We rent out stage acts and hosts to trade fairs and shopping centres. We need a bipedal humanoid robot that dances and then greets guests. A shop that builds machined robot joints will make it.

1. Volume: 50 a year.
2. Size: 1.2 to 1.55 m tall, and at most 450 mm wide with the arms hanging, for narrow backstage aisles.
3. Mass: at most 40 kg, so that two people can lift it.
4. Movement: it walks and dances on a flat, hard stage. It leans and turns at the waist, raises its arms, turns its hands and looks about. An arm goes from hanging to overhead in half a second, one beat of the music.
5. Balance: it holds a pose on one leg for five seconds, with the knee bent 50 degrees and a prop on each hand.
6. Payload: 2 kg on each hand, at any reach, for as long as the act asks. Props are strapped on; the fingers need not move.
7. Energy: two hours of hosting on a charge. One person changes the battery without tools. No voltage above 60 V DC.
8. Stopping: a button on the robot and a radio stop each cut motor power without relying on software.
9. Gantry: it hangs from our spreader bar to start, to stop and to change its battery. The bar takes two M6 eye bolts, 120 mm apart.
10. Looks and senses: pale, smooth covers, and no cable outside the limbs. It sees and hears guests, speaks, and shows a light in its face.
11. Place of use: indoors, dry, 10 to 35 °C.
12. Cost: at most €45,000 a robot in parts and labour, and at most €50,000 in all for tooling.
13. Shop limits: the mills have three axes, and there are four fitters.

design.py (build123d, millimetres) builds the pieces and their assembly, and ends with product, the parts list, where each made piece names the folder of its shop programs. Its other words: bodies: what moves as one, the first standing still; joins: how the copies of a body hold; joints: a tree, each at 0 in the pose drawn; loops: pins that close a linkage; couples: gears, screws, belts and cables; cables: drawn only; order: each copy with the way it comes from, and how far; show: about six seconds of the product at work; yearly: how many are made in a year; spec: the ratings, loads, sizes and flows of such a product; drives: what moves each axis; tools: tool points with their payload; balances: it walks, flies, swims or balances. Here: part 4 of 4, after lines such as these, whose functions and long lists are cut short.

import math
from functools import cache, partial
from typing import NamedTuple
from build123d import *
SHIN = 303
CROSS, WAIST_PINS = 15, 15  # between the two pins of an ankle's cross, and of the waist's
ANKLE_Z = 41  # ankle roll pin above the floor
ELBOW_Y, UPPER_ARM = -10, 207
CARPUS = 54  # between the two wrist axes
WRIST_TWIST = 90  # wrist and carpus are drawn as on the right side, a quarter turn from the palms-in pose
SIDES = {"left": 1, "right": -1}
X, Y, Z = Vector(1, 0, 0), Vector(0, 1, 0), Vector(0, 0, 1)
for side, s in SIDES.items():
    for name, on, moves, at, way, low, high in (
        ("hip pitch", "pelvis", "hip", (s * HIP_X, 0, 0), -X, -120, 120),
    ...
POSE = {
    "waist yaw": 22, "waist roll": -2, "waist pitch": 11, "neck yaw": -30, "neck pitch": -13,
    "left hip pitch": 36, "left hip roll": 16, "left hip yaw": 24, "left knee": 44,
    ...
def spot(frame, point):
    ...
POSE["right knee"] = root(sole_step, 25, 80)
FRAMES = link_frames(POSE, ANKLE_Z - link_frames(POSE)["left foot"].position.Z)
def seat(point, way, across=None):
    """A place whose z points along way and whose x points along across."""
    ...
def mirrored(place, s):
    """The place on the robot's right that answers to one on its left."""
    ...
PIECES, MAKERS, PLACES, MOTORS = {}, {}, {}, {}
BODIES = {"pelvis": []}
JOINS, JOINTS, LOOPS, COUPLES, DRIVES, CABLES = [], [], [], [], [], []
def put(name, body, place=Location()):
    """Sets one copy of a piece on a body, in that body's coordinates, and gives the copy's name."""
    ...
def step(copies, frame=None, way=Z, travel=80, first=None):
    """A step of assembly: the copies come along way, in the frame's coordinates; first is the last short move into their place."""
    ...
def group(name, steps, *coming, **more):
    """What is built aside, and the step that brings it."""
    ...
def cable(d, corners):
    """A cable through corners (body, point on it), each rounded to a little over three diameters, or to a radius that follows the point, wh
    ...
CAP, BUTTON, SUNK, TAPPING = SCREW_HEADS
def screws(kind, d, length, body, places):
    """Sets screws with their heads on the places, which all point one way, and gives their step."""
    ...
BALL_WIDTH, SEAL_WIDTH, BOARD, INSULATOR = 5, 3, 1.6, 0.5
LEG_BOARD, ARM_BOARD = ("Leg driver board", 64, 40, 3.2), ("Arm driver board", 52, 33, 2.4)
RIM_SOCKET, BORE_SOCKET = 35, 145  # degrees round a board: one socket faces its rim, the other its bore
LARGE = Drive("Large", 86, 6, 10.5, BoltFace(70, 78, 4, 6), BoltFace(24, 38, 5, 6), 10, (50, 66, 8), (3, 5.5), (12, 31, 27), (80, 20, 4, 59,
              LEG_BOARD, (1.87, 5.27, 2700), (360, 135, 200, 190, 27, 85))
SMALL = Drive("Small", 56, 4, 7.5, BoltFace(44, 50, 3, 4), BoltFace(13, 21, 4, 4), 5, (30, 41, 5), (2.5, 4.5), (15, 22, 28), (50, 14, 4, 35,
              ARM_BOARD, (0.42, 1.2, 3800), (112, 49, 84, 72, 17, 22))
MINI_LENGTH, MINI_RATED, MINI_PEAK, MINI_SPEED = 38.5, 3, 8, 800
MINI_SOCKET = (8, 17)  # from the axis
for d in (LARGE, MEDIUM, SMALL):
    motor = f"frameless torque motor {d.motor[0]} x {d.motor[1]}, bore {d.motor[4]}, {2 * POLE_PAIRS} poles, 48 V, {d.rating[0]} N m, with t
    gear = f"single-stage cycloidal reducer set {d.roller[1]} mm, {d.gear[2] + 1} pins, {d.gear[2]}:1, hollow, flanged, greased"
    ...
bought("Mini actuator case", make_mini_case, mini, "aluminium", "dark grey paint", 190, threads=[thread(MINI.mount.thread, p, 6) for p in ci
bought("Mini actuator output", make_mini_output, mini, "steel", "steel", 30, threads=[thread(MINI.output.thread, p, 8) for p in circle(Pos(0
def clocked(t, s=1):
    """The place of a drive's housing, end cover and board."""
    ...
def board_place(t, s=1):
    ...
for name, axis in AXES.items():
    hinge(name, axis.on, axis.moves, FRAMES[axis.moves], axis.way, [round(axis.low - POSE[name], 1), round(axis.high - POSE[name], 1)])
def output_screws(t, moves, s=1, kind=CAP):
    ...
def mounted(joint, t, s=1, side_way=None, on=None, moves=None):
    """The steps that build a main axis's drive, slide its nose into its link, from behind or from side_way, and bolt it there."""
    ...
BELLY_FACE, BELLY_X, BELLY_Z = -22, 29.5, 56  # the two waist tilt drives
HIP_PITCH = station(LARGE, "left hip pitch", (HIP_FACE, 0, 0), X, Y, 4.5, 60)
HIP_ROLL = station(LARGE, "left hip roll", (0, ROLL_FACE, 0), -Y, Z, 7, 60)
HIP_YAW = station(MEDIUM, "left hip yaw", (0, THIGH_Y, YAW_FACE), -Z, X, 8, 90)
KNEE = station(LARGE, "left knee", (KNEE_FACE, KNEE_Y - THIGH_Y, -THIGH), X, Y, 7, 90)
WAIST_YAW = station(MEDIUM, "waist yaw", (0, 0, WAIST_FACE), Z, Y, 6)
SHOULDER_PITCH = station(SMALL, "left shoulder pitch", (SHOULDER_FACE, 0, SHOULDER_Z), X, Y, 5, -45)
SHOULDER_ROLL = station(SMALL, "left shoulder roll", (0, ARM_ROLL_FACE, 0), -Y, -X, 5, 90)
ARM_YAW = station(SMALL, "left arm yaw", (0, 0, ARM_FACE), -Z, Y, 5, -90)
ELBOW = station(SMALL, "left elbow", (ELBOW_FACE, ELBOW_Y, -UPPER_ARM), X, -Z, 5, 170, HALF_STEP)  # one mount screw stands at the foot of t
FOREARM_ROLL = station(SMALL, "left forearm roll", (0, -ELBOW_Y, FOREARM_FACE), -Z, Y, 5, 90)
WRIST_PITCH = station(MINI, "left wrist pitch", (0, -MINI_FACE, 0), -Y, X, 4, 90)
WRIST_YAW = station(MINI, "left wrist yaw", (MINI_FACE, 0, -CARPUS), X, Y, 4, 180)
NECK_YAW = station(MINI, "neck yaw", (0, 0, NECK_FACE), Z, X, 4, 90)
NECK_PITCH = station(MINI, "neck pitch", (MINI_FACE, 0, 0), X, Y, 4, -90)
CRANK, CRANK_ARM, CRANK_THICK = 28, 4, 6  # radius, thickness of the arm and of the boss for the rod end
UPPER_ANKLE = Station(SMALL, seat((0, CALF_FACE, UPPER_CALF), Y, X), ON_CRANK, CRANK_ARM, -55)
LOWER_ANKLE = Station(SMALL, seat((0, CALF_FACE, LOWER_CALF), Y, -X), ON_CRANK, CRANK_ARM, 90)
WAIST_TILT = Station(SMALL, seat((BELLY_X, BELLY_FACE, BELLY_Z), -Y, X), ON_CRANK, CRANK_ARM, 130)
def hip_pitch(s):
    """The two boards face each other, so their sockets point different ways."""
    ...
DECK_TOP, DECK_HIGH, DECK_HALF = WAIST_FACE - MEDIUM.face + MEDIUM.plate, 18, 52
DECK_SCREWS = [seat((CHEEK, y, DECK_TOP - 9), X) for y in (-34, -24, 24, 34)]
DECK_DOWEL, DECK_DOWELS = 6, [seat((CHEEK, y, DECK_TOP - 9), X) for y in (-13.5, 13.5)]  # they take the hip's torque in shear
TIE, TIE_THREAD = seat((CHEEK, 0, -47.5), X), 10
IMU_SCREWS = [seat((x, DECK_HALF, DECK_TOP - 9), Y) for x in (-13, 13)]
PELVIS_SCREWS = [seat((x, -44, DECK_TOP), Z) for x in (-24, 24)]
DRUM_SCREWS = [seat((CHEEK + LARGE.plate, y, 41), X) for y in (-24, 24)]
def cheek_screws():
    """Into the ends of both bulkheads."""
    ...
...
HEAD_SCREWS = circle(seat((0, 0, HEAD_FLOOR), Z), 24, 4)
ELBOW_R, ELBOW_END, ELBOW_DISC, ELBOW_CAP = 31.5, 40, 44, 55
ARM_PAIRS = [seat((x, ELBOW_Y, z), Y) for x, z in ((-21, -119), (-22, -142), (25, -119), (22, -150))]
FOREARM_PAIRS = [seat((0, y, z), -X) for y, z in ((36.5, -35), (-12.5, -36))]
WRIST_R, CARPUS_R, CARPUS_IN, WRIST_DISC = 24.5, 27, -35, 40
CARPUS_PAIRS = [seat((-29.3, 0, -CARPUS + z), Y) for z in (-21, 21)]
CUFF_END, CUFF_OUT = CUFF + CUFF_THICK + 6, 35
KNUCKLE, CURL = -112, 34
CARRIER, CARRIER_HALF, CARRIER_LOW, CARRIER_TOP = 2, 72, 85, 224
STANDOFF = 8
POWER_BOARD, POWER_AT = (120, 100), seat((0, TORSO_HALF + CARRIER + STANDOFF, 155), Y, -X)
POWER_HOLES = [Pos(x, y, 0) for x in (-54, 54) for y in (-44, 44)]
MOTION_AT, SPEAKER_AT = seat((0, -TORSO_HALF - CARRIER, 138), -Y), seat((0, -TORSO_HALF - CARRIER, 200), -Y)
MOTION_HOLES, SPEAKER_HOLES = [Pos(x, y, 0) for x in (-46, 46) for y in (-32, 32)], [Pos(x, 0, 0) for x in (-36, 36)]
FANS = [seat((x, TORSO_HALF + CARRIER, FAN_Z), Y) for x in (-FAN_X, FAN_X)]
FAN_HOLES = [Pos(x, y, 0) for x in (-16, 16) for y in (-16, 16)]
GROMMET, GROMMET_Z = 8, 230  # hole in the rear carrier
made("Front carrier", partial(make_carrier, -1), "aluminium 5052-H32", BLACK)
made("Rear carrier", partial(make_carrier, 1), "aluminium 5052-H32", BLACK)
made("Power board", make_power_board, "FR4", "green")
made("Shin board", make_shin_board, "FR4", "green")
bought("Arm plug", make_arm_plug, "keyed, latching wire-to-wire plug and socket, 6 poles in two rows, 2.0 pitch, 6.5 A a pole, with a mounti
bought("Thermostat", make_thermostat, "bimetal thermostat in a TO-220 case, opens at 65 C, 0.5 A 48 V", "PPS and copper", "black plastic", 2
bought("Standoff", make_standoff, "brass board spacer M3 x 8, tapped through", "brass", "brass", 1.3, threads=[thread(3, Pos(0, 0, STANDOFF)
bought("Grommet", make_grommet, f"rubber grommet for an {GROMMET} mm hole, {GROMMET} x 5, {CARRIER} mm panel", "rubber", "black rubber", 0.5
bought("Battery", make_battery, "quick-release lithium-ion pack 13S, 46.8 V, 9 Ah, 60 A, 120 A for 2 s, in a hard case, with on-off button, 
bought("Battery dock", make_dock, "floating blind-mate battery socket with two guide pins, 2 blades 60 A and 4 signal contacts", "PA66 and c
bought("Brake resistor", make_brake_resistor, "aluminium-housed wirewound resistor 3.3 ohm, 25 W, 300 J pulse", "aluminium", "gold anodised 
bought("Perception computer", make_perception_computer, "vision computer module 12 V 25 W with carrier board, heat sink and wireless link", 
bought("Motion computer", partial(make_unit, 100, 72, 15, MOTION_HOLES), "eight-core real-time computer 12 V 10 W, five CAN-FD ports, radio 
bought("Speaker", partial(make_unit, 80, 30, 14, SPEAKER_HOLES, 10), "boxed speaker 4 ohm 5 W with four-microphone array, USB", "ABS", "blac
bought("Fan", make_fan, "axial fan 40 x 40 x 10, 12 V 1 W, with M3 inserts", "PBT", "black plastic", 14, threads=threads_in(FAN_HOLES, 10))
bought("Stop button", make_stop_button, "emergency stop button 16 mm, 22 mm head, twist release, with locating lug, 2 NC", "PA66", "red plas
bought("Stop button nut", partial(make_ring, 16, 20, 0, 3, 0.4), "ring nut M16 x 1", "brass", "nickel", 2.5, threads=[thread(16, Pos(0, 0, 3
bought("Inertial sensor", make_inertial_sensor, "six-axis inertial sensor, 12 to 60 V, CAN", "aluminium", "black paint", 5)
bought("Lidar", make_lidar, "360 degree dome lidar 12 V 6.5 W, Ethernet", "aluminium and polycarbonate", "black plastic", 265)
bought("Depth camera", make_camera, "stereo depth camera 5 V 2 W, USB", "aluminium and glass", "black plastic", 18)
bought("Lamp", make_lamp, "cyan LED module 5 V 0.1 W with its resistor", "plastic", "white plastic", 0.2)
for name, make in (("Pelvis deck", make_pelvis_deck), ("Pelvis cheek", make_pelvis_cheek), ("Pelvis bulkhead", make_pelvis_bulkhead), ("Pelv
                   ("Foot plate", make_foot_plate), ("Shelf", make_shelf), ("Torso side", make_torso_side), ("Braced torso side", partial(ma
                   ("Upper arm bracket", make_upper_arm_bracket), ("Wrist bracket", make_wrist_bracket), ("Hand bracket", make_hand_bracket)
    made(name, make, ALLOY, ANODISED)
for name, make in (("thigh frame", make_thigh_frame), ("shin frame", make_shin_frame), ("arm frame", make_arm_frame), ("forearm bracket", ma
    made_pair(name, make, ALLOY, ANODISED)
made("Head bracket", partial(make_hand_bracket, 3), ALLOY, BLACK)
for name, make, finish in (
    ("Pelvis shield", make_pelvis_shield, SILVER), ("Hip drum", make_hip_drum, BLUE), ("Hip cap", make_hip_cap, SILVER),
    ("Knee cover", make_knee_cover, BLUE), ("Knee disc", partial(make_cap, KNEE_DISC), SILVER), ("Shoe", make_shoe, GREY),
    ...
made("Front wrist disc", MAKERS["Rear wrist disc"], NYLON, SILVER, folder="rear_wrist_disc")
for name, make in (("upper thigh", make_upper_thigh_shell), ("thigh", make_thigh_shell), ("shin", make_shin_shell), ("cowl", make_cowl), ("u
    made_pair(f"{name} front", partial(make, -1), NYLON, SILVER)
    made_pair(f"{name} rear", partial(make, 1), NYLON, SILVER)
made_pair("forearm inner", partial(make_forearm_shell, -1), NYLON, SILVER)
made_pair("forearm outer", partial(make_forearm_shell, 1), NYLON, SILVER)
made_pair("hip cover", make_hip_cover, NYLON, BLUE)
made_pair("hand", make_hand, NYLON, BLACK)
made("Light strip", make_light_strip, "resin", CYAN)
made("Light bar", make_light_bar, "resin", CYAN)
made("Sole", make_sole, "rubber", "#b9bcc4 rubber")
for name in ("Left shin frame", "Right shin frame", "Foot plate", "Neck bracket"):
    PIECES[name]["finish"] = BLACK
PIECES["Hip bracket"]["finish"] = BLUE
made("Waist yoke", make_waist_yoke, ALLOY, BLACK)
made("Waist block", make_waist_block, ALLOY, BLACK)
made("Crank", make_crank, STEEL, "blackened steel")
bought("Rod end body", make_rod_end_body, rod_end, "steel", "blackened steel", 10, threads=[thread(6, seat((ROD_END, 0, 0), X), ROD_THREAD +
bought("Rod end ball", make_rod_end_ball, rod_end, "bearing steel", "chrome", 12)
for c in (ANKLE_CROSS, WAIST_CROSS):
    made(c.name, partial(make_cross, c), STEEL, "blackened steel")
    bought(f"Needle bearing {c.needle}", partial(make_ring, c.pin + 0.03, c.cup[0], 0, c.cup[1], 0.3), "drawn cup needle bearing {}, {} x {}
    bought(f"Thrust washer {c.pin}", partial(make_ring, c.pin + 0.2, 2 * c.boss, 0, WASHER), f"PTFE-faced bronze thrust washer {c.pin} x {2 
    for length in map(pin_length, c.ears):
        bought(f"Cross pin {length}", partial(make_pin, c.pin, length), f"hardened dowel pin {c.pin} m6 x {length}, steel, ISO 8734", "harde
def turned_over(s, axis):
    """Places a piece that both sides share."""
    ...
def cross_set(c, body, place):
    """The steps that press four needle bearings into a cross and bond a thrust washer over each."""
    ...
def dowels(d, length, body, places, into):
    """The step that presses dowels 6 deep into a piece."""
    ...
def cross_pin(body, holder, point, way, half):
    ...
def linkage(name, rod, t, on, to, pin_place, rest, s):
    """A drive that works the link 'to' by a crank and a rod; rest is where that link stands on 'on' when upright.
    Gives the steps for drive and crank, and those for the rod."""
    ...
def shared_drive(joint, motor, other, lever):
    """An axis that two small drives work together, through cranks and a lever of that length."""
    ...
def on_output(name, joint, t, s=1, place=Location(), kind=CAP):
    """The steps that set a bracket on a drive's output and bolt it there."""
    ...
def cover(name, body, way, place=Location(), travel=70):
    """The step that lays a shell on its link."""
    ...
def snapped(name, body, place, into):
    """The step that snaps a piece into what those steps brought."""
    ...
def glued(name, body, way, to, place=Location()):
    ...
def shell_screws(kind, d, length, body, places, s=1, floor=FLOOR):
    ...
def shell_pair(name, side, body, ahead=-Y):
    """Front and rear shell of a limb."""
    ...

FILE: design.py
def pelvis_steps():
    frame = FRAMES["pelvis"]
    deck = put("Pelvis deck", "pelvis")
    steps = [step(deck), *(dowels(DECK_DOWEL, 12, "pelvis", [mirrored(p, s) for p in DECK_DOWELS], deck) for s in (1, -1)), *mounted("waist yaw", WAIST_YAW)]
    for side, s in SIDES.items():
        cheek = [step(put("Pelvis cheek", "pelvis", turned_over(s, Z))), *mounted(f"{side} hip pitch", hip_pitch(s), s)]
        steps += [*group(f"{side} cheek", cheek, frame, X * s, 90), screws(CAP, 5, 16, "pelvis", [mirrored(p * Pos(0, 0, LARGE.plate), s) for p in DECK_SCREWS])]
    steps += [cover("Pelvis bulkhead", "pelvis", Y * s, turned_over(s, Z), 30) for s in (1, -1)]
    steps += [shell_screws(SUNK, 4, 16, "pelvis", cheek_screws(), s, 0) for s in (1, -1)]
    steps.append(step(put("Pelvis tie", "pelvis", seat((0, 0, TIE.position.Z), X)), frame, -Z, 30))
    steps += [screws(CAP, 4, 14, "pelvis", [mirrored(TIE * Pos(0, 0, LARGE.plate), s)]) for s in (1, -1)]
    steps += [cover("Inertial sensor", "pelvis", Y, Pos(0, 0, IMU_SCREWS[0].position.Z), 20), shell_screws(BUTTON, 3, 8, "pelvis", IMU_SCREWS, floor=2)]
    for s in (1, -1):
        steps += [cover("Hip drum", "pelvis", X * s, turned_over(s, Z)), shell_screws(BUTTON, 3, 8, "pelvis", DRUM_SCREWS, s, 2)]
    for s in (1, -1):
        steps += [cover("Pelvis shield", "pelvis", -Y * s, turned_over(s, Z), 90), shell_screws(SUNK, 3, 10, "pelvis", [turned_over(s, Z) * p for p in PELVIS_SCREWS], floor=PELVIS_TOP - DECK_TOP)]
    return steps


def hip_steps(side, s):
    hip, place = f"{side} hip", turned_over(s, Y)
    return [*on_output("Hip bracket", f"{side} hip pitch", HIP_PITCH, s, place, SUNK), *mounted(f"{side} hip roll", HIP_ROLL, s),
            cover(f"{side.title()} hip cover", hip, Y, travel=110), shell_screws(BUTTON, 3, 8, hip, HIP_COVER_SCREWS, s, WALL),
            cover("Hip cap", hip, Y, place * seat((0, ROLL_DRUM_END, 0), Y, X), 30), shell_screws(TAPPING, 2.2, 9.5, hip, [place * p for p in HIP_CAP_SCREWS])]


def shin_steps(side, s, calf):
    shin, ankle, foot = (f"{side} {n}" for n in ("shin", "ankle", "foot"))
    frame, plate, rest = put(f"{side.title()} shin frame", shin), put("Foot plate", foot), Pos(0, 0, -SHIN - CROSS)
    upper = linkage(f"{side} upper ankle", "Long ankle rod", UPPER_ANKLE, shin, foot, HEEL_PINS[0], Pos(0, 0, 6) * rest, s)  # its crank rests low, and so stays under the knee's hollow
    lower = linkage(f"{side} lower ankle", "Short ankle rod", LOWER_ANKLE, shin, foot, HEEL_PINS[1], rest, s)
    shared_drive(f"{side} ankle pitch", f"{side} upper ankle", f"{side} ankle roll", CRANK)
    shared_drive(f"{side} ankle roll", f"{side} lower ankle", f"{side} ankle pitch", EAR + BALL_LONG / 2)
    foot_steps = [step(plate), *group(f"{side} ankle cross set", cross_set(ANKLE_CROSS, ankle, Location()), FRAMES[ankle], Z, 40), cross_pin(foot, plate, (0, 0, 0), -Y, POST_OUT)]
    shoe = cover("Shoe", foot, Z)
    foot_steps += [shoe, screws(TAPPING, 2.9, 9.5, foot, [p * Pos(0, 0, -SHOE_WELL) for p in SHOE_SCREWS]), glued("Sole", foot, -Z, foot_steps[0], Pos(0, 0, -ANKLE_Z))]
    return [step(frame), *upper[0], *lower[0], *group(f"{side} foot set", foot_steps, FRAMES[shin], -Z, 60), cross_pin(shin, frame, (0, 0, -SHIN), X * s, FORK_OUT), *upper[1], *lower[1],
            cover("Shin board", shin, -Y, SHIN_BOARD_AT, 20), shell_screws(CAP, 2, 6, shin, [SHIN_BOARD_AT * p for p in SHIN_BOARD_HOLES], floor=BOARD), calf, shell_screws(BUTTON, 3, 8, shin, [CALF_SCREW])]


def leg_steps(side, s):
    """The shin's front shell goes on last, once the knee's lead is plugged into the shin board."""
    upper, thigh, shin = (f"{side} {n}" for n in ("upper thigh", "thigh", "shin"))
    dome, sleeve = shell_pair("upper thigh", side, upper)
    thighs, shins = shell_pair("thigh", side, thigh), shell_pair("shin", side, shin, -Y if s > 0 else Z / 5 - Y)
    steps = [step(put("Upper thigh bracket", upper)), *mounted(f"{side} hip yaw", HIP_YAW, s, Y), *on_output(f"{side.title()} thigh frame", f"{side} hip yaw", HIP_YAW, s), *mounted(f"{side} knee", KNEE, s),
             *thighs, shell_screws(BUTTON, 3, 8, thigh, THIGH_SCREWS, s), shell_screws(TAPPING, 2.9, 13, thigh, THIGH_PAIRS, s),
             cover("Knee cover", thigh, -X * s, mirrored(KNEE_COVER, s), 25), shell_screws(TAPPING, 2.2, 9.5, thigh, [KNEE_COVER * p for p in KNEE_COVER_SCREWS], s),
             *group(f"{side} shin set", shin_steps(side, s, shins[1]), FRAMES[shin], X * s, 120), output_screws(KNEE, shin, s),
             shins[0], shell_screws(TAPPING, 2.9, 38, shin, SHIN_SCREWS, s), snapped("Knee disc", shin, mirrored(seat((KNEE_OUT, 0, 0), X) * Rot(0, 0, 15), s), shins)]
    return [*group(f"{side} leg", steps, FRAMES[upper], -Y, 250), output_screws(HIP_ROLL, upper, s),
            dome, shell_screws(TAPPING, 2.9, 9.5, upper, THIGH_HEAD_SCREWS, s, EAR_FLOOR - HIP_ROLL.thick), sleeve, shell_screws(BUTTON, 3, 8, upper, THIGH_RING_SCREWS, s)]

def torso_steps():
    frame = FRAMES["torso"]
    steps = on_output("Waist yoke", "waist yaw", WAIST_YAW)
    yoke = steps[0]["put"][0]
    steps += [*group("waist cross set", cross_set(WAIST_CROSS, "waist cross", Pos(0, 0, WAIST_PINS)), FRAMES["waist"], Z, 40), cross_pin("waist", yoke, (0, 0, 0), -Y, WAIST_CROSS.ears[1])]
    steps += [cover("Waist collar", "waist", Z, travel=50), shell_screws(BUTTON, 3, 8, "waist", COLLAR_SCREWS)]
    block = put("Waist block", "torso")
    tilts = [linkage(f"{side} waist", "Waist rod", WAIST_TILT, "torso", "waist", YOKE_PINS[0], Pos(0, 0, -WAIST_PINS), s) for side, s in SIDES.items()]
    shared_drive("waist pitch", "left waist", "waist roll", -BELLY_FACE + CRANK_THICK + BALL_LONG / 2)
    shared_drive("waist roll", "right waist", "waist pitch", YOKE_PINS[0].position.X)
    floor, roof, bridge = put("Shelf", "torso", Pos(0, 0, SHELVES[0])), put("Shelf", "torso", Pos(0, 0, SHELVES[1]) * Rot(180, 0, 0)), put("Neck bridge", "torso")
    pinned = lambda piece, places: [step(piece), *(dowels(FRAME_DOWEL, 10, "torso", [mirrored(p, s) for p in places], piece) for s in (1, -1))]
    cage = [step(block), dowels(FRAME_DOWEL, 10, "torso", [Pos(0, 0, BAY_FLOOR - SHELF) * p for p in BLOCK_DOWELS], block), *tilts[0][0], *tilts[1][0],
            *group("lower shelf", pinned(floor, [Pos(0, 0, SHELVES[0]) * p for p in SHELF_DOWELS]), frame, Z, 30), shell_screws(CAP, 4, 10, "torso", BLOCK_SCREWS, floor=BAY_FLOOR - 4.2),
            cover("Battery dock", "torso", Z, Pos(0, 0, BAY_FLOOR), 40), shell_screws(CAP, 3, 10, "torso", DOCK_SCREWS, floor=BAY_FLOOR + 3)]
    for side, s in SIDES.items():
        wall = [step(put("Braced torso side" if s > 0 else "Torso side", "torso", turned_over(s, Z))), *mounted(f"{side} shoulder pitch", SHOULDER_PITCH, s)]
        cage += group(f"{side} torso wall", wall, frame, X * s, 90)
        if s > 0:
            shelf = [*pinned(roof, [Pos(0, 0, SHELVES[1]) * p for p in SHELF_DOWELS]), cover("Perception computer", "torso", Z, Pos(0, 0, ROOF)), shell_screws(CAP, 3, 10, "torso", COMPUTER_SCREWS, floor=ROOF + 3),
                     cover("Brake resistor", "torso", Z, Pos(0, 0, ROOF)), shell_screws(CAP, 3, 8, "torso", [Rot(180, 0, 0) * p * Rot(180, 0, 0) for p in RESISTOR_SCREWS], floor=ROOF + 2),
                     cover("Thermostat", "torso", Z, Pos(0, 0, ROOF) * THERMOSTAT_AT), shell_screws(CAP, 3, 8, "torso", [THERMOSTAT_AT], floor=ROOF + THERMOSTAT_TAB)]
            cage += [*group("upper shelf", shelf, frame, -X, 60), *group("bridge set", [*pinned(bridge, [BRIDGE_DOWEL]), *mounted("neck yaw", NECK_YAW)], frame, -X, 100)]
    for s in (1, -1):
        cage += [screws(BUTTON, 4, 12, "torso", [mirrored(Pos(SMALL.plate, 0, z) * p, s) for p in SHELF_SCREWS for z in SHELVES]), screws(BUTTON, 3, 10, "torso", [mirrored(Pos(SMALL.plate, 0, 0) * p, s) for p in BRIDGE_SCREWS])]
    steps += [*group("torso frame", cage, frame, Z, 100), cross_pin("torso", block, (0, 0, 0), X, WAIST_CROSS.ears[0]), *tilts[0][1], *tilts[1][1]]
    return steps + [*on_output("Neck bracket", "neck yaw", NECK_YAW), *mounted("neck pitch", NECK_PITCH), *on_output("Head bracket", "neck pitch", NECK_PITCH, place=Rot(180, 0, 0))]


def carrier_steps():
    """Both carriers are fitted out on the bench."""
    from_behind = lambda at, places, length: shell_screws(BUTTON, 3, length, "torso", facing([at * p for p in places]), floor=CARRIER)
    front = [cover("Front carrier", "torso", -Y, seat((0, -TORSO_HALF, 0), -Y)), cover("Motion computer", "torso", -Y, MOTION_AT), from_behind(MOTION_AT, MOTION_HOLES, 8),
             cover("Speaker", "torso", -Y, SPEAKER_AT), from_behind(SPEAKER_AT, SPEAKER_HOLES, 8)]
    feet = POWER_AT * Pos(0, 0, -STANDOFF)
    rear = [cover("Rear carrier", "torso", Y, seat((0, TORSO_HALF + CARRIER, 0), -Y)), step([put("Standoff", "torso", feet * p) for p in POWER_HOLES], FRAMES["torso"], Y, 20), from_behind(feet, POWER_HOLES, 6),
            cover("Power board", "torso", Y, POWER_AT), shell_screws(BUTTON, 3, 5, "torso", [POWER_AT * p for p in POWER_HOLES], floor=BOARD)]
    rear.append(snapped("Grommet", "torso", seat((0, TORSO_HALF, GROMMET_Z), Y), rear[:1]))
    for fan in FANS:
        rear += [cover("Fan", "torso", Y, fan), from_behind(fan, FAN_HOLES, 8)]
    steps = []
    for name, fitted, s in (("front", front, -1), ("rear", rear, 1)):
        steps += [*group(f"{name} electronics", fitted, FRAMES["torso"], Y * s, 60), shell_screws(BUTTON, 3, 8, "torso", [turned_over(s, Z) * Pos(0, 0, z) * p for p in CARRIER_SCREWS for z in SHELVES], floor=CARRIER)]
    return steps


def light_steps(name, body, shell, lamp):
    guide = glued(name, body, -Y, shell)
    return [guide, glued("Lamp", body, Y, guide, lamp)]


def torso_shell_steps():
    frame, chest = FRAMES["torso"], cover("Chest plate", "torso", -Y)
    back = [cover("Back cover", "torso", Y), cover("Stop button", "torso", Y, STOP_BUTTON, 50), cover("Stop button nut", "torso", -Y, STOP_BUTTON * Pos(0, 0, -STOP_PANEL - 3), 30)]
    steps = [cover("Neck sleeve", "torso", Z, travel=120), *group("chest", [chest, *light_steps("Light strip", "torso", chest, STRIP_LED)], frame, -Y, 100)]
    steps += [shell_screws(TAPPING, 2.9, 13, "torso", CHEST_SCREWS, s, 0) for s in (1, -1)]
    steps += [*group("back", back, frame, Y, 100), shell_screws(BUTTON, 3, 8, "torso", [Pos(0, 0, z) * p for p in BACK_SCREWS for z in SHELVES]), shell_screws(TAPPING, 2.2, 9.5, "torso", BACK_PAIRS)]
    for side, s in SIDES.items():
        steps += [cover(f"{side.title()} flank", "torso", X * s, travel=110), shell_screws(BUTTON, 3, 6, "torso", FLANK_SCREWS, s)]
    battery = cover("Battery", "torso", -X, travel=200)
    JOINS.append([battery["put"][0], "Torso side-1", "snap"])
    return steps + [battery]


def head_steps():
    liner = cover("Face liner", "head", Z, travel=40)
    return [liner, shell_screws(BUTTON, 3, 8, "head", HEAD_SCREWS, floor=HEAD_DECK), cover("Depth camera", "head", Z), shell_screws(TAPPING, 2.2, 9.5, "head", CAMERA_SCREWS), *light_steps("Light bar", "head", liner, BAR_LED),
            cover("Lidar", "head", Z, travel=90), shell_screws(TAPPING, 2.2, 9.5, "head", LIDAR_SCREWS),
            cover("Helmet front", "head", -Y, travel=80), cover("Helmet rear", "head", Y, travel=80), shell_screws(TAPPING, 2.2, 9.5, "head", HEAD_PAIRS + HELMET_SCREWS)]


def hand_steps(side, s):
    """Hand, cuff and bracket are screwed together aside."""
    hand, place = f"{side} hand", turned_over(s, Z)
    cuff = cover("Cuff", hand, X * s, place, 60)
    steps = [step(put("Hand bracket", hand, place)), cuff, cover(f"{side.title()} hand", hand, -Z, Rot(0, 0, s * WRIST_TWIST), 30), shell_screws(TAPPING, 2.9, 19, hand, HAND_SCREWS, s, 0)]
    return [*group(f"{side} hand set", steps, FRAMES[hand], X * s, 80), output_screws(WRIST_YAW, hand, s), snapped("Front wrist disc", hand, mirrored(seat((CUFF_OUT, 0, 0), X), s), [cuff])]


def arm_steps(side, s):
    """Each shoulder drive brings its own short lead out of its output; the two meet in the arm's plug, under the front cowl."""
    Side, plug = side.title(), turned_over(s, Y) * ARM_PLUG_AT
    shoulder, upper, arm, forearm, wrist, carpus = (f"{side} {n}" for n in ("shoulder", "upper arm", "arm", "forearm", "wrist", "carpus"))
    elbow = [step(put(f"{Side} forearm bracket", forearm)), *mounted(f"{side} forearm roll", FOREARM_ROLL, s, -X)]
    arms, outer = shell_pair("arm", side, arm), cover(f"{Side} forearm outer", forearm, X * s)
    carpi = [step(put(f"{Side} carpus front", carpus), FRAMES[carpus], X * s, 70, first=-Y * 11), cover(f"{Side} carpus rear", carpus, Y)]
    steps = [step(put("Upper arm bracket", upper)), *mounted(f"{side} arm yaw", ARM_YAW, s, Y), *mounted(f"{side} shoulder roll", SHOULDER_ROLL, s, on=upper, moves=shoulder),
             *shell_pair("upper arm", side, upper), shell_screws(SUNK, 3, 6, upper, UPPER_ARM_SCREWS, s), shell_screws(BUTTON, 3, 8, upper, SHOULDER_SCREWS, s),
             *on_output(f"{Side} arm frame", f"{side} arm yaw", ARM_YAW, s), *mounted(f"{side} elbow", ELBOW, s),
             *arms, shell_screws(BUTTON, 3, 6, arm, ARM_SCREWS, s), shell_screws(TAPPING, 2.2, 9.5, arm, ARM_PAIRS, s), snapped("Elbow cap", arm, mirrored(seat((-ELBOW_END, ELBOW_Y, -UPPER_ARM), -X), s), arms),
             *group(f"{side} forearm set", elbow, FRAMES[forearm], X * s, 90), output_screws(ELBOW, forearm, s),
             outer, shell_screws(SUNK, 3, 6, forearm, FOREARM_SCREWS, s), cover(f"{Side} forearm inner", forearm, -X * s), shell_screws(TAPPING, 2.2, 9.5, forearm, FOREARM_PAIRS, s),
             snapped("Elbow disc", forearm, mirrored(seat((ELBOW_END, 0, 0), X), s), [outer]),
             *on_output("Wrist bracket", f"{side} forearm roll", FOREARM_ROLL, s), *mounted(f"{side} wrist pitch", WRIST_PITCH, -s),
             cover("Wrist outer", wrist, -Y), cover("Wrist inner", wrist, Y), shell_screws(TAPPING, 2.2, 13, wrist, WRIST_SCREWS),
             *on_output(f"{Side} carpus bracket", f"{side} wrist pitch", WRIST_PITCH, -s), *mounted(f"{side} wrist yaw", WRIST_YAW, -s),
             *carpi, shell_screws(BUTTON, 2.5, 8, carpus, CARPUS_SCREWS, -s, 4.5), shell_screws(TAPPING, 2.2, 9.5, carpus, CARPUS_PAIRS, -s),
             snapped("Rear wrist disc", carpus, mirrored(seat((CARPUS_IN, 0, -CARPUS), -X, -Y), -s), carpi), *hand_steps(side, -s)]
    return [*on_output("Shoulder bracket", f"{side} shoulder pitch", SHOULDER_PITCH, s, turned_over(s, Y)),
            *group(f"{side} arm set", steps, FRAMES[shoulder], X * s, 500, first=Y * 4.5), output_screws(SHOULDER_ROLL, shoulder, s),
            cover("Arm plug", shoulder, -Y, plug, 20), screws(CAP, 2, 6, shoulder, [plug * ARM_PLUG_EAR]), *shell_pair("cowl", side, shoulder), shell_screws(TAPPING, 2.2, 16, shoulder, COWL_SCREWS, s)]


ORDER = pelvis_steps()
for side, s in SIDES.items():
    ORDER += hip_steps(side, s) + leg_steps(side, s)
ORDER += torso_steps() + carrier_steps() + torso_shell_steps() + head_steps()
for side, s in SIDES.items():
    ORDER += arm_steps(side, s)

# ---------------------------------------------------------------- cables
# Their latching plugs at the boards, the ties beside each bore and the 120 ohm plug that ends each CAN chain aren't drawn
# A chain's lead has one 0.5 mm2 PTFE core, 1.3 across, for each supply pole of its plugs, and a twisted pair. The cores lie loose, so that they wind round each other as a joint turns.
# They are crimped, threaded through the bore and clicked into their housing when the drive is built on the bench.
LEG_CABLE, ARM_CABLE, CORD = 4.7, 3.3, 3  # eight cores, four cores, a bundle of thinner wires
CORE_BEND = 5  # four diameters of a core
GUARD_BEND = {LARGE.bore: 8, SMALL.bore: CORE_BEND}  # the cores leave their plug side by side, and so bend over the guard
THIN, WIRE = 1.5, 1  # a sensor's cable, a single wire


def on(body, s, *points):
    """Corners on a link, given as on the left side."""
    return [(body, Vector(s * x, y, z)) for x, y, z in points]


def tight(corners):
    """Corners at which the loose cores fan out and bend one by one."""
    return [(*corner, CORE_BEND) for corner in corners]


def both_leads(corners, apart):
    """Two single wires side by side."""
    for way in (1, -1):
        cable(WIRE, [(body, point + apart * (0.6 * WIRE * way)) for body, point in corners])


def rim_socket(t, body, s=1):
    d = t.drive
    if not d.motor:
        return [(body, spot(clocked(t, s), (MINI_SOCKET[1], 0, -MINI_LENGTH - 3)))]
    return [(body, spot(board_place(t, s) * Rot(0, 0, RIM_SOCKET), (d.board[1] / 2 - 4, 0, BOARD + d.board[3])))]


def over_bore(t, s=1):
    """On a drive's axis, level with its leads; x points to the socket that faces the bore."""
    return board_place(t, s) * Rot(0, 0, BORE_SOCKET) * Pos(0, 0, BOARD + t.drive.board[3])


def bore_socket(t, body, s=1):
    """From the socket that faces a drive's bore to the corner at which the cable turns into it."""
    d = t.drive
    if not d.motor:
        return [(body, spot(clocked(t, s), (r, 0, -MINI_LENGTH - 3))) for r in (MINI_SOCKET[0], -1.6)]
    mouth, corner = (spot(over_bore(t, s), X * r) for r in (d.bore + 5, -d.bore / 10))
    return [(body, mouth), (body, corner, GUARD_BEND[d.bore])]


def power(x, z):
    return [("torso", Vector(x, POWER_AT.position.Y + BOARD + 3, z))]


def leg_cables(side, s):
    hip, upper, thigh, shin = (f"{side} {n}" for n in ("hip", "upper thigh", "thigh", "shin"))
    pitch = hip_pitch(s)
    bight = on("torso", s, (30, 64, 90), (30, 48, 74), (62, 42, 68), (62, 42, 36), (33, 38, 30))  # 40 of slack for the waist
    plug = on("pelvis", 1, (0, s * 58, 35))  # in line, under a shield: the short lead from it is plugged into the hip's board before the cheek goes on
    cable(LEG_CABLE, power(s * 30, 108) + bight + tight(on("waist", s, (31, 19, -16.5), (2.4, -0.4, -16.5))) + on("pelvis", 1, spot(over_bore(WAIST_YAW), (-0.4, -2.35 * s, 10)), (0, s * 58, 50)) + plug)
    cable(LEG_CABLE, plug + on("pelvis", 1, (0, s * 58, 18), (0, s * 42, 20), (0, s * 22, 39)) + rim_socket(pitch, "pelvis", s))
    cable(LEG_CABLE, bore_socket(pitch, "pelvis", s) + tight(on(hip, s, (-45.8, 0, 0), (-40.5, 14.5, 25))) + on(hip, s, (-35, 30, 28)) + rim_socket(HIP_ROLL, hip, s))  # the cores lie flat between the two drives
    cable(LEG_CABLE, bore_socket(HIP_ROLL, hip, s) + on(upper, s, (0, -47.5, 1), (0, -47, -30), (0, -42, -44)) + rim_socket(HIP_YAW, upper, s))
    cable(LEG_CABLE, bore_socket(HIP_YAW, upper, s) + on(thigh, s, (0, 0, -150), (-22, -4, -250), (-29, 15, -284)) + rim_socket(KNEE, thigh, s))
    edge = SHIN_BOARD[1] / 2 - 1
    inlet, outer, inner = (spot(SHIN_BOARD_AT, (x, y, BOARD + high)) for x, y, high in ((0, edge, LEG_BOARD[3]), (SHIN_OUTLET, -edge, ARM_BOARD[3]), (-SHIN_OUTLET, -edge, ARM_BOARD[3])))
    cable(LEG_CABLE, bore_socket(KNEE, thigh, s) + on(shin, s, (38.5, 0, 0)) + tight(on(shin, s, (38, -31.5, 0))) + on(shin, s, (30.5, -31, -25), (30.5, -33, -47), (0, inlet.Y, -47), inlet))
    cable(ARM_CABLE, on(shin, s, outer, (16, -43, -104)) + rim_socket(UPPER_ANKLE, shin, s))
    cable(ARM_CABLE, on(shin, s, inner, (-17, -45.5, -106), (-17, -45.5, -144), (0, -45, -156)) + rim_socket(LOWER_ANKLE, shin, s))


def arm_cables(side, s):
    shoulder, upper, arm, forearm, wrist, carpus = (f"{side} {n}" for n in ("shoulder", "upper arm", "arm", "forearm", "wrist", "carpus"))
    cable(ARM_CABLE, power(s * 42, 202) + on("torso", s, (58, 61, 233), (43, 34, 264)) + rim_socket(SHOULDER_PITCH, "torso", s))
    inlet, outlet = (spot(ARM_PLUG_AT, (way * ARM_PLUG[0] / 2, 0, ARM_PLUG[2] / 2)) for way in (-1, 1))
    cable(ARM_CABLE, bore_socket(SHOULDER_PITCH, "torso", s) + on(shoulder, s, (SHOULDER_WAY, 0, 0), (SHOULDER_WAY, inlet.Y, 0), inlet))
    cable(ARM_CABLE, on(shoulder, s, outlet, (0, outlet.Y, 0)) + bore_socket(SHOULDER_ROLL, upper, s)[::-1])
    cable(ARM_CABLE, rim_socket(SHOULDER_ROLL, upper, s) + on(upper, s, (-2, 25, -46)) + rim_socket(ARM_YAW, upper, s))
    cable(ARM_CABLE, bore_socket(ARM_YAW, upper, s) + on(arm, s, (0, 0, -130), (-28.5, -3, -172)) + rim_socket(ELBOW, arm, s))
    cable(ARM_CABLE, bore_socket(ELBOW, arm, s) + on(forearm, s, (31, -0.5, 0), (30, 6.5, -18), (24.5, 9.5, -27)) + rim_socket(FOREARM_ROLL, forearm, s))
    cable(ARM_CABLE, bore_socket(FOREARM_ROLL, forearm, s) + on(wrist, -s, (0, 0, 53), (0, 26, 34)) + rim_socket(WRIST_PITCH, wrist, -s))
    cable(ARM_CABLE, bore_socket(WRIST_PITCH, wrist, -s) + on(carpus, -s, (1.5, -26.5, 0), (-17, -26.5, -1), (-18, -25, -36), (-27.3, -22.8, -51)) + rim_socket(WRIST_YAW, carpus, -s))


def trunk_cables():
    torso = partial(on, "torso", 1)
    left, right = (rim_socket(WAIST_TILT, "torso", s) for s in (1, -1))
    cable(6, torso((83.5, 15, 114), (83.5, 64.6, 114)) + power(56, 124))
    cable(ARM_CABLE, power(0, 108) + torso((0, 64, 88), (-14, 36, 76)) + right)
    cable(ARM_CABLE, bore_socket(WAIST_TILT, "torso", -1)[:1] + torso((-14, 34, 54)) + left)
    cable(ARM_CABLE, bore_socket(WAIST_TILT, "torso")[:1] + torso((24, 44, 48), (4, 46, 36), (22, 32, 18)) + on("waist", 1, (22, 14, -11.8), (0, -2.9, -11.8))
          + tight(on("pelvis", 1, spot(over_bore(WAIST_YAW), X * 2.9))) + bore_socket(WAIST_YAW, "pelvis")[:1])
    cable(THIN, rim_socket(WAIST_YAW, "pelvis") + on("pelvis", 1, (0, 55, 60), (0, 56, DECK_TOP - 15)))
    cable(CORD, power(0, 202) + torso((0, 64.6, GROMMET_Z), (0, 37, GROMMET_Z)))
    cable(CORD, power(-21, 202) + torso((-21, 65, 222), (-62, 58, 231), (-62, 30, 242), (-62, -59, 242), (-48, -59, 174)))
    cable(CORD, power(-44, 179) + torso((-67, 64.6, 196), (-67, 58, 242), (-67, -59, 242), (-67, -59, 160), (-50, -59, 160)))  # five CAN pairs
    cable(CORD, power(-44, 171) + torso((-71, 64.6, 174), (-71, 56, 246), (-71, -59, 246), (-71, -59, 150), (-50, -59, 150)))  # the stop circuit's eleven lines
    both_leads(power(-56, 179) + torso((-64, 64.6, 185), (-64, 62, 229), (-77, 42, 234), (-77, -45, 234), *(spot(THERMOSTAT_AT, (0, y, ROOF + 3)) for y in (-28, -16))), Z)
    for way in (1, -1):  # brake resistor
        cable(THIN, power(-60, 135.5 + 2.5 * way) + torso((-70 + way, 66 + way, 140), (-70 + way, 64, 231), (-75 - way, 38, 231), *[(-78, RESISTOR_Y - 32, 231)] * (way < 0), (-62, RESISTOR_Y + way * 24, ROOF + 8)))
    cable(CORD, torso((-20, -37, 234), (-20, -48, 234), (-44, -58, 226), (-44, -59, 174)))
    cable(CORD, power(21, 202) + torso((21, 65, 222), (62, 58, 231), (40, 38, 256), (0, 32, 286)) + rim_socket(NECK_YAW, "torso"))
    cable(CORD, bore_socket(NECK_YAW, "torso") + on("neck", 1, (1, -1.6, -27), (-29, 0, -27)) + rim_socket(NECK_PITCH, "neck"))
    # To the head: micro-coaxial Ethernet and USB with 12 V and 5 V in one sleeve, which parts above the ceiling.
    cable(CORD, torso((0, -30, 253), (0, -30, 268), (0, 1.7, 276)) + on("neck", 1, (1, 1.7, -24.5), (-21, 21, -23), (-28.5, 12, -12), (-28, -1, 0)) + on("head", 1, (29.5, -1, 0), (28, 14, 20), (*HEAD_WAY[0], 30), (*HEAD_WAY[0], 40), (*HEAD_WAY[1], 64), (*HEAD_WAY[1], 98)))
    in_head = partial(on, "head", 1, (*HEAD_WAY[1], 98), (*HEAD_WAY[1], 104))
    cable(THIN, in_head((38, 8, 106), (LIDAR_DOME, LIDAR_Y, 106)))
    cable(THIN, in_head((38, -30, 98), (26, -47, CAMERA_Z)))
    both_leads(in_head((36, -32, 110), (5, BAR_LED.position.Y + 1.5, LIGHT_BAR_Z)), Z)
    for s in (1, -1):
        both_leads(power(s * 10, 202) + torso((s * 12, 60, FAN_Z - FAN / 2)), X)
    for k in (0, 2.4):  # the stop button's two contacts
        both_leads(power(k - 32.2, 202) + torso((k - 32.2, 66, 226 + k), (k - 55, 56, 230 + k), (k - 55, 40, 270), (-20, 48, 300 - k), (-7, 48, 305.2 - k)), Y)
    both_leads(torso((20, -59, 174), (20, -59, 185)), X)  # speaker
    both_leads(torso((46, -59, 174), (46, -60, 232), (2, STRIP_LED.position.Y + 2.5, LIGHT_STRIP[0] + 7)), Y)


for side, s in SIDES.items():
    leg_cables(side, s)
    arm_cables(side, s)
trunk_cables()


def beat(seconds, **angles):
    return {"move": {name.replace("_", " "): round(angle - POSE[name.replace("_", " ")], 1) for name, angle in angles.items()}, "seconds": seconds}


def home(*names):
    return {name.replace(" ", "_"): angle for name, angle in POSE.items() if name.startswith(names)}


LEFT_LEG, RIGHT_LEG = (home(f"{side} hip", f"{side} knee", f"{side} ankle") for side in SIDES)
DANCE = [
    beat(1.2, waist_yaw=0, waist_pitch=0, waist_roll=8, neck_yaw=0, neck_pitch=0, left_hip_pitch=85, left_hip_roll=28, left_hip_yaw=35, left_knee=110, left_ankle_pitch=-20, left_ankle_roll=5,
         left_shoulder_pitch=20, left_shoulder_roll=85, left_arm_yaw=20, left_elbow=35, left_forearm_roll=60, left_wrist_pitch=0, left_wrist_yaw=20,
         right_shoulder_pitch=30, right_shoulder_roll=85, right_arm_yaw=20, right_elbow=35, right_forearm_roll=60, right_wrist_pitch=0, right_wrist_yaw=20),
    beat(1.2, **LEFT_LEG, waist_yaw=-35, waist_pitch=8, waist_roll=0, neck_yaw=25, neck_pitch=-15,
         left_shoulder_pitch=45, left_shoulder_roll=20, left_arm_yaw=-50, left_elbow=75, left_forearm_roll=0, left_wrist_pitch=30, left_wrist_yaw=-15,
         right_shoulder_pitch=150, right_shoulder_roll=25, right_arm_yaw=-60, right_elbow=45, right_forearm_roll=10, right_wrist_pitch=-35, right_wrist_yaw=-10),
    beat(1.2, waist_yaw=-5, waist_pitch=-8, waist_roll=-8, neck_yaw=-10, neck_pitch=12, right_hip_pitch=80, right_hip_roll=30, right_hip_yaw=30, right_knee=115, right_ankle_pitch=-10, right_ankle_roll=5,
         left_shoulder_pitch=10, left_shoulder_roll=90, left_arm_yaw=85, left_elbow=95, left_forearm_roll=-50, left_wrist_pitch=-30,
         right_shoulder_pitch=10, right_shoulder_roll=90, right_arm_yaw=85, right_elbow=95, right_forearm_roll=-50, right_wrist_yaw=30),
    beat(1.2, **RIGHT_LEG, waist_yaw=15, waist_pitch=5, waist_roll=0, neck_yaw=-30, neck_pitch=0, left_shoulder_pitch=110, left_shoulder_roll=50, left_arm_yaw=-20, left_elbow=20, left_wrist_yaw=30,
         right_shoulder_pitch=60, right_shoulder_roll=20, right_arm_yaw=-20, right_elbow=30, right_forearm_roll=0, right_wrist_pitch=10),
    beat(1.2, **home("")),
]

def copies(name):
    shape = MAKERS[name]()
    return [place * shape for place in PLACES[name]]


if __name__ == "__main__":
    assembly = Compound(children=[
        *copies("Large bearing cap"),  # Large bearing cap
        *copies("Large housing"),  # Large housing
        *copies("Large end cover"),  # Large end cover
        *copies("Large rotor hub"),  # Large rotor hub
        *copies("Large output flange"),  # Large output flange
        *copies("Leg driver board"),  # Leg driver board
        *copies("Leg driver board insulator"),  # Leg driver board insulator
        *copies("Leg driver board guard"),  # Leg driver board guard
        *copies("Large bearing shim"),  # Large bearing shim
        *copies("Large stator"),  # Large stator
        *copies("Large rotor"),  # Large rotor
        *copies("Large ring gear"),  # Large ring gear
        *copies("Large output carrier"),  # Large output carrier
        *copies("Large eccentric shaft"),  # Large eccentric shaft
        *copies("Large roller outer ring"),  # Large roller outer ring
        *copies("Large roller inner ring"),  # Large roller inner ring
        *copies("Bearing 6802 outer ring"),  # Bearing 6802 outer ring
        *copies("Bearing 6802 inner ring"),  # Bearing 6802 inner ring
        *copies("Bearing 6803 outer ring"),  # Bearing 6803 outer ring
        *copies("Bearing 6803 inner ring"),  # Bearing 6803 inner ring
        *copies("Lip seal 17"),  # Lip seal 17
        *copies("Large cable bush"),  # Large cable bush
        *copies("Rotor encoder magnet 15"),  # Rotor encoder magnet 15
        *copies("Output encoder magnet 11"),  # Output encoder magnet 11
        *copies("Medium bearing cap"),  # Medium bearing cap
        *copies("Medium housing"),  # Medium housing
        *copies("Medium end cover"),  # Medium end cover
        *copies("Medium rotor hub"),  # Medium rotor hub
        *copies("Medium output flange"),  # Medium output flange
        *copies("Medium bearing shim"),  # Medium bearing shim
        *copies("Medium stator"),  # Medium stator
        *copies("Medium rotor"),  # Medium rotor
        *copies("Medium ring gear"),  # Medium ring gear
        *copies("Medium output carrier"),  # Medium output carrier
        *copies("Medium eccentric shaft"),  # Medium eccentric shaft
        *copies("Medium roller outer ring"),  # Medium roller outer ring
        *copies("Medium roller inner ring"),  # Medium roller inner ring
        *copies("Medium cable bush"),  # Medium cable bush
        *copies("Small bearing cap"),  # Small bearing cap
        *copies("Small housing"),  # Small housing
        *copies("Small end cover"),  # Small end cover
        *copies("Small rotor hub"),  # Small rotor hub
        *copies("Small output flange"),  # Small output flange
        *copies("Arm driver board"),  # Arm driver board
        *copies("Arm driver board insulator"),  # Arm driver board insulator
        *copies("Arm driver board guard"),  # Arm driver board guard
        *copies("Small bearing shim"),  # Small bearing shim
        *copies("Small stator"),  # Small stator
        *copies("Small rotor"),  # Small rotor
        *copies("Small ring gear"),  # Small ring gear
        *copies("Small output carrier"),  # Small output carrier
        *copies("Small eccentric shaft"),  # Small eccentric shaft
        *copies("Small roller outer ring"),  # Small roller outer ring
        *copies("Small roller inner ring"),  # Small roller inner ring
        *copies("Bearing 6800 outer ring"),  # Bearing 6800 outer ring
        *copies("Bearing 6800 inner ring"),  # Bearing 6800 inner ring
        *copies("Bearing 6701 outer ring"),  # Bearing 6701 outer ring
        *copies("Bearing 6701 inner ring"),  # Bearing 6701 inner ring
        *copies("Lip seal 12"),  # Lip seal 12
        *copies("Small cable bush"),  # Small cable bush
        *copies("Rotor encoder magnet 10"),  # Rotor encoder magnet 10
        *copies("Output encoder magnet 6"),  # Output encoder magnet 6
        *copies("Mini actuator case"),  # Mini actuator case
        *copies("Mini actuator output"),  # Mini actuator output
        *copies("Front carrier"),  # Front carrier
        *copies("Rear carrier"),  # Rear carrier
        *copies("Power board"),  # Power board
        *copies("Shin board"),  # Shin board
        *copies("Arm plug"),  # Arm plug
        *copies("Thermostat"),  # Thermostat
        *copies("Standoff"),  # Standoff
        *copies("Grommet"),  # Grommet
        *copies("Battery"),  # Battery
        *copies("Battery dock"),  # Battery dock
        *copies("Brake resistor"),  # Brake resistor
        *copies("Perception computer"),  # Perception computer
        *copies("Motion computer"),  # Motion computer
        *copies("Speaker"),  # Speaker
        *copies("Fan"),  # Fan
        *copies("Stop button"),  # Stop button
        *copies("Stop button nut"),  # Stop button nut
        *copies("Inertial sensor"),  # Inertial sensor
        *copies("Lidar"),  # Lidar
        *copies("Depth camera"),  # Depth camera
        *copies("Lamp"),  # Lamp
        *copies("Pelvis deck"),  # Pelvis deck
        *copies("Pelvis cheek"),  # Pelvis cheek
        *copies("Pelvis bulkhead"),  # Pelvis bulkhead
        *copies("Pelvis tie"),  # Pelvis tie
        *copies("Hip bracket"),  # Hip bracket
        *copies("Upper thigh bracket"),  # Upper thigh bracket
        *copies("Foot plate"),  # Foot plate
        *copies("Shelf"),  # Shelf
        *copies("Torso side"),  # Torso side
        *copies("Braced torso side"),  # Braced torso side
        *copies("Neck bridge"),  # Neck bridge
        *copies("Shoulder bracket"),  # Shoulder bracket
        *copies("Upper arm bracket"),  # Upper arm bracket
        *copies("Wrist bracket"),  # Wrist bracket
        *copies("Hand bracket"),  # Hand bracket
        *copies("Neck bracket"),  # Neck bracket
        *copies("Left thigh frame"),  # Left thigh frame
        *copies("Right thigh frame"),  # Right thigh frame
        *copies("Left shin frame"),  # Left shin frame
        *copies("Right shin frame"),  # Right shin frame
        *copies("Left arm frame"),  # Left arm frame
        *copies("Right arm frame"),  # Right arm frame
        *copies("Left forearm bracket"),  # Left forearm bracket
        *copies("Right forearm bracket"),  # Right forearm bracket
        *copies("Right carpus bracket"),  # Right carpus bracket
        *copies("Left carpus bracket"),  # Left carpus bracket
        *copies("Head bracket"),  # Head bracket
        *copies("Pelvis shield"),  # Pelvis shield
        *copies("Hip drum"),  # Hip drum
        *copies("Hip cap"),  # Hip cap
        *copies("Knee cover"),  # Knee cover
        *copies("Knee disc"),  # Knee disc
        *copies("Shoe"),  # Shoe
        *copies("Chest plate"),  # Chest plate
        *copies("Back cover"),  # Back cover
        *copies("Left flank"),  # Left flank
        *copies("Right flank"),  # Right flank
        *copies("Neck sleeve"),  # Neck sleeve
        *copies("Helmet front"),  # Helmet front
        *copies("Helmet rear"),  # Helmet rear
        *copies("Face liner"),  # Face liner
        *copies("Waist collar"),  # Waist collar
        *copies("Elbow disc"),  # Elbow disc
        *copies("Elbow cap"),  # Elbow cap
        *copies("Wrist outer"),  # Wrist outer
        *copies("Wrist inner"),  # Wrist inner
        *copies("Rear wrist disc"),  # Rear wrist disc
        *copies("Cuff"),  # Cuff
        *copies("Front wrist disc"),  # Front wrist disc
        *copies("Left upper thigh front"),  # Left upper thigh front
        *copies("Right upper thigh front"),  # Right upper thigh front
        *copies("Left upper thigh rear"),  # Left upper thigh rear
        *copies("Right upper thigh rear"),  # Right upper thigh rear
        *copies("Left thigh front"),  # Left thigh front
        *copies("Right thigh front"),  # Right thigh front
        *copies("Left thigh rear"),  # Left thigh rear
        *copies("Right thigh rear"),  # Right thigh rear
        *copies("Left shin front"),  # Left shin front
        *copies("Right shin front"),  # Right shin front
        *copies("Left shin rear"),  # Left shin rear
        *copies("Right shin rear"),  # Right shin rear
        *copies("Left cowl front"),  # Left cowl front
        *copies("Right cowl front"),  # Right cowl front
        *copies("Left cowl rear"),  # Left cowl rear
        *copies("Right cowl rear"),  # Right cowl rear
        *copies("Left upper arm front"),  # Left upper arm front
        *copies("Right upper arm front"),  # Right upper arm front
        *copies("Left upper arm rear"),  # Left upper arm rear
        *copies("Right upper arm rear"),  # Right upper arm rear
        *copies("Left arm front"),  # Left arm front
        *copies("Right arm front"),  # Right arm front
        *copies("Left arm rear"),  # Left arm rear
        *copies("Right arm rear"),  # Right arm rear
        *copies("Right carpus front"),  # Right carpus front
        *copies("Left carpus front"),  # Left carpus front
        *copies("Right carpus rear"),  # Right carpus rear
        *copies("Left carpus rear"),  # Left carpus rear
        *copies("Left forearm inner"),  # Left forearm inner
        *copies("Right forearm inner"),  # Right forearm inner
        *copies("Left forearm outer"),  # Left forearm outer
        *copies("Right forearm outer"),  # Right forearm outer
        *copies("Left hip cover"),  # Left hip cover
        *copies("Right hip cover"),  # Right hip cover
        *copies("Left hand"),  # Left hand
        *copies("Right hand"),  # Right hand
        *copies("Light strip"),  # Light strip
        *copies("Light bar"),  # Light bar
        *copies("Sole"),  # Sole
        *copies("Waist yoke"),  # Waist yoke
        *copies("Waist block"),  # Waist block
        *copies("Crank"),  # Crank
        *copies("Rod end body"),  # Rod end body
        *copies("Rod end ball"),  # Rod end ball
        *copies("Ankle cross"),  # Ankle cross
        *copies("Cross pin 50"),  # Cross pin 50
        *copies("Waist cross"),  # Waist cross
        *copies("Needle bearing HK1012"),  # Needle bearing HK1012
        *copies("Thrust washer 10"),  # Thrust washer 10
        *copies("Cross pin 70"),  # Cross pin 70
        *copies("Dowel 6x12"),  # Dowel 6x12
        *copies("Output dowel 4"),  # Output dowel 4
        *copies("Output dowel 3"),  # Output dowel 3
        *copies("Countersunk screw M4x16"),  # Countersunk screw M4x16
        *copies("Countersunk screw M2x12"),  # Countersunk screw M2x12
        *copies("Countersunk screw M2x5"),  # Countersunk screw M2x5
        *copies("Cap screw M2x6"),  # Cap screw M2x6
        *copies("Cap screw M4x14"),  # Cap screw M4x14
        *copies("Cap screw M5x16"),  # Cap screw M5x16
        *copies("Button screw M3x8"),  # Button screw M3x8
        *copies("Countersunk screw M3x10"),  # Countersunk screw M3x10
        *copies("Countersunk screw M5x18"),  # Countersunk screw M5x18
        *copies("Tapping screw 2.2x9.5"),  # Tapping screw 2.2x9.5
        *copies("Cap screw M4x20"),  # Cap screw M4x20
        *copies("Tapping screw 2.9x13"),  # Tapping screw 2.9x13
        *copies("Countersunk screw M2x4"),  # Countersunk screw M2x4
        *copies("Cap screw M3x10"),  # Cap screw M3x10
        *copies("Button screw M4x16"),  # Button screw M4x16
        *copies("Long ankle rod"),  # Long ankle rod
        *copies("Button screw M6x22"),  # Button screw M6x22
        *copies("Button screw M6x25"),  # Button screw M6x25
        *copies("Short ankle rod"),  # Short ankle rod
        *copies("Tapping screw 2.9x9.5"),  # Tapping screw 2.9x9.5
        *copies("Tapping screw 2.9x38"),  # Tapping screw 2.9x38
        *copies("Cap screw M5x20"),  # Cap screw M5x20
        *copies("Cap screw M4x18"),  # Cap screw M4x18
        *copies("Waist rod"),  # Waist rod
        *copies("Dowel 4x10"),  # Dowel 4x10
        *copies("Cap screw M4x10"),  # Cap screw M4x10
        *copies("Cap screw M3x8"),  # Cap screw M3x8
        *copies("Cap screw M2.5x8"),  # Cap screw M2.5x8
        *copies("Button screw M4x12"),  # Button screw M4x12
        *copies("Button screw M3x10"),  # Button screw M3x10
        *copies("Button screw M3x6"),  # Button screw M3x6
        *copies("Button screw M3x5"),  # Button screw M3x5
        *copies("Countersunk screw M3x6"),  # Countersunk screw M3x6
        *copies("Tapping screw 2.2x13"),  # Tapping screw 2.2x13
        *copies("Tapping screw 2.2x16"),  # Tapping screw 2.2x16
        *copies("Button screw M2.5x8"),  # Button screw M2.5x8
        *copies("Tapping screw 2.9x19"),  # Tapping screw 2.9x19
    ])

product = {
    "name": "Dancing humanoid robot",
    "yearly": 50,
    "balances": True,
    "pieces": {name: entry for name, entry in PIECES.items() if name in PLACES},
    "bodies": BODIES,
    "joins": JOINS,
    "joints": JOINTS,
    "loops": LOOPS,
    "couples": COUPLES,
    "drives": DRIVES,  # ankle and waist tilt: as their cranks give with the joint upright
    "tools": [{"on": f"{side.title()} hand-1", "at": list(spot(FRAMES[f"{side} hand"], (0, 15, KNUCKLE + 15))), "payload_kg": 2} for side in SIDES],
    # Rails. Battery: 46.8 V, 60 A and 120 A for 2 s, through its dock to the power board's 60 A of fuses.
    # Motor bus, 46.8 V: behind two switches in series. Each is held shut by a self-holding relay, whose coil is fed through the thermostat, one watchdog relay of the radio stop and one contact of the stop button.
    #   On the handset's start key the motion computer, having seen both open, shuts the first, charges the bus through 17 ohm, and shuts the second when the bus is at 90%.
    #   Above 58 V a chopper puts the brake resistor across the bus, behind a 4 A fuse of its own; the motion computer watches its transistor, and the thermostat beside the resistor opens both switches.
    # Six chains, each with its own fuse and a CAN pair from the motion computer, run from socket to socket of the drivers. The drivers share out each chain's limit, and 80 A in all:
    #   each leg, 20 A fuse, plugs 26 A, 35 A for 0.5 s: hip pitch, hip roll, hip yaw, knee, shin board;
    #     from there each ankle drive has its own 10 A fuse, lead and 13 A plugs, and draws 11.5 A at the most;
    #   each arm, 10 A fuse, plugs 13 A, 16 A for 0.5 s: shoulder pitch, shoulder roll, arm yaw, elbow, forearm roll, wrist pitch, wrist yaw;
    #   waist, as an arm: right and left tilt drive, yaw drive, inertial sensor; neck, 4 A fuse, plugs 8 A, 6 A for 0.5 s: yaw and pitch actuator.
    # A large motor's 32 A of peak current flow in its phases; from the bus it draws 4 A to hold that torque, and 32 A only if it has it at full speed.
    # Each driver sits on its motor, takes the phases and the thermistor through the end cover, and reads the rotor's and the output's magnet. There are no brakes.
    # 12 V, 5 A, from the power board's converter, and on after a stop: both computers and both fans.
    # The perception computer feeds lidar (12 V), camera and light bar (5 V); the motion computer feeds speaker, microphones and chest light (5 V).
    "cables": CABLES,
    "order": ORDER,
    "show": DANCE,
    # Hosting a show, mostly on its feet with a dance now and then, it draws some 210 W of the pack's 421 Wh; running flat out, 900 W, which lasts 28 minutes.
    "spec": {"grams": 35000, "volts": 46.8, "run_hours": 2},
}
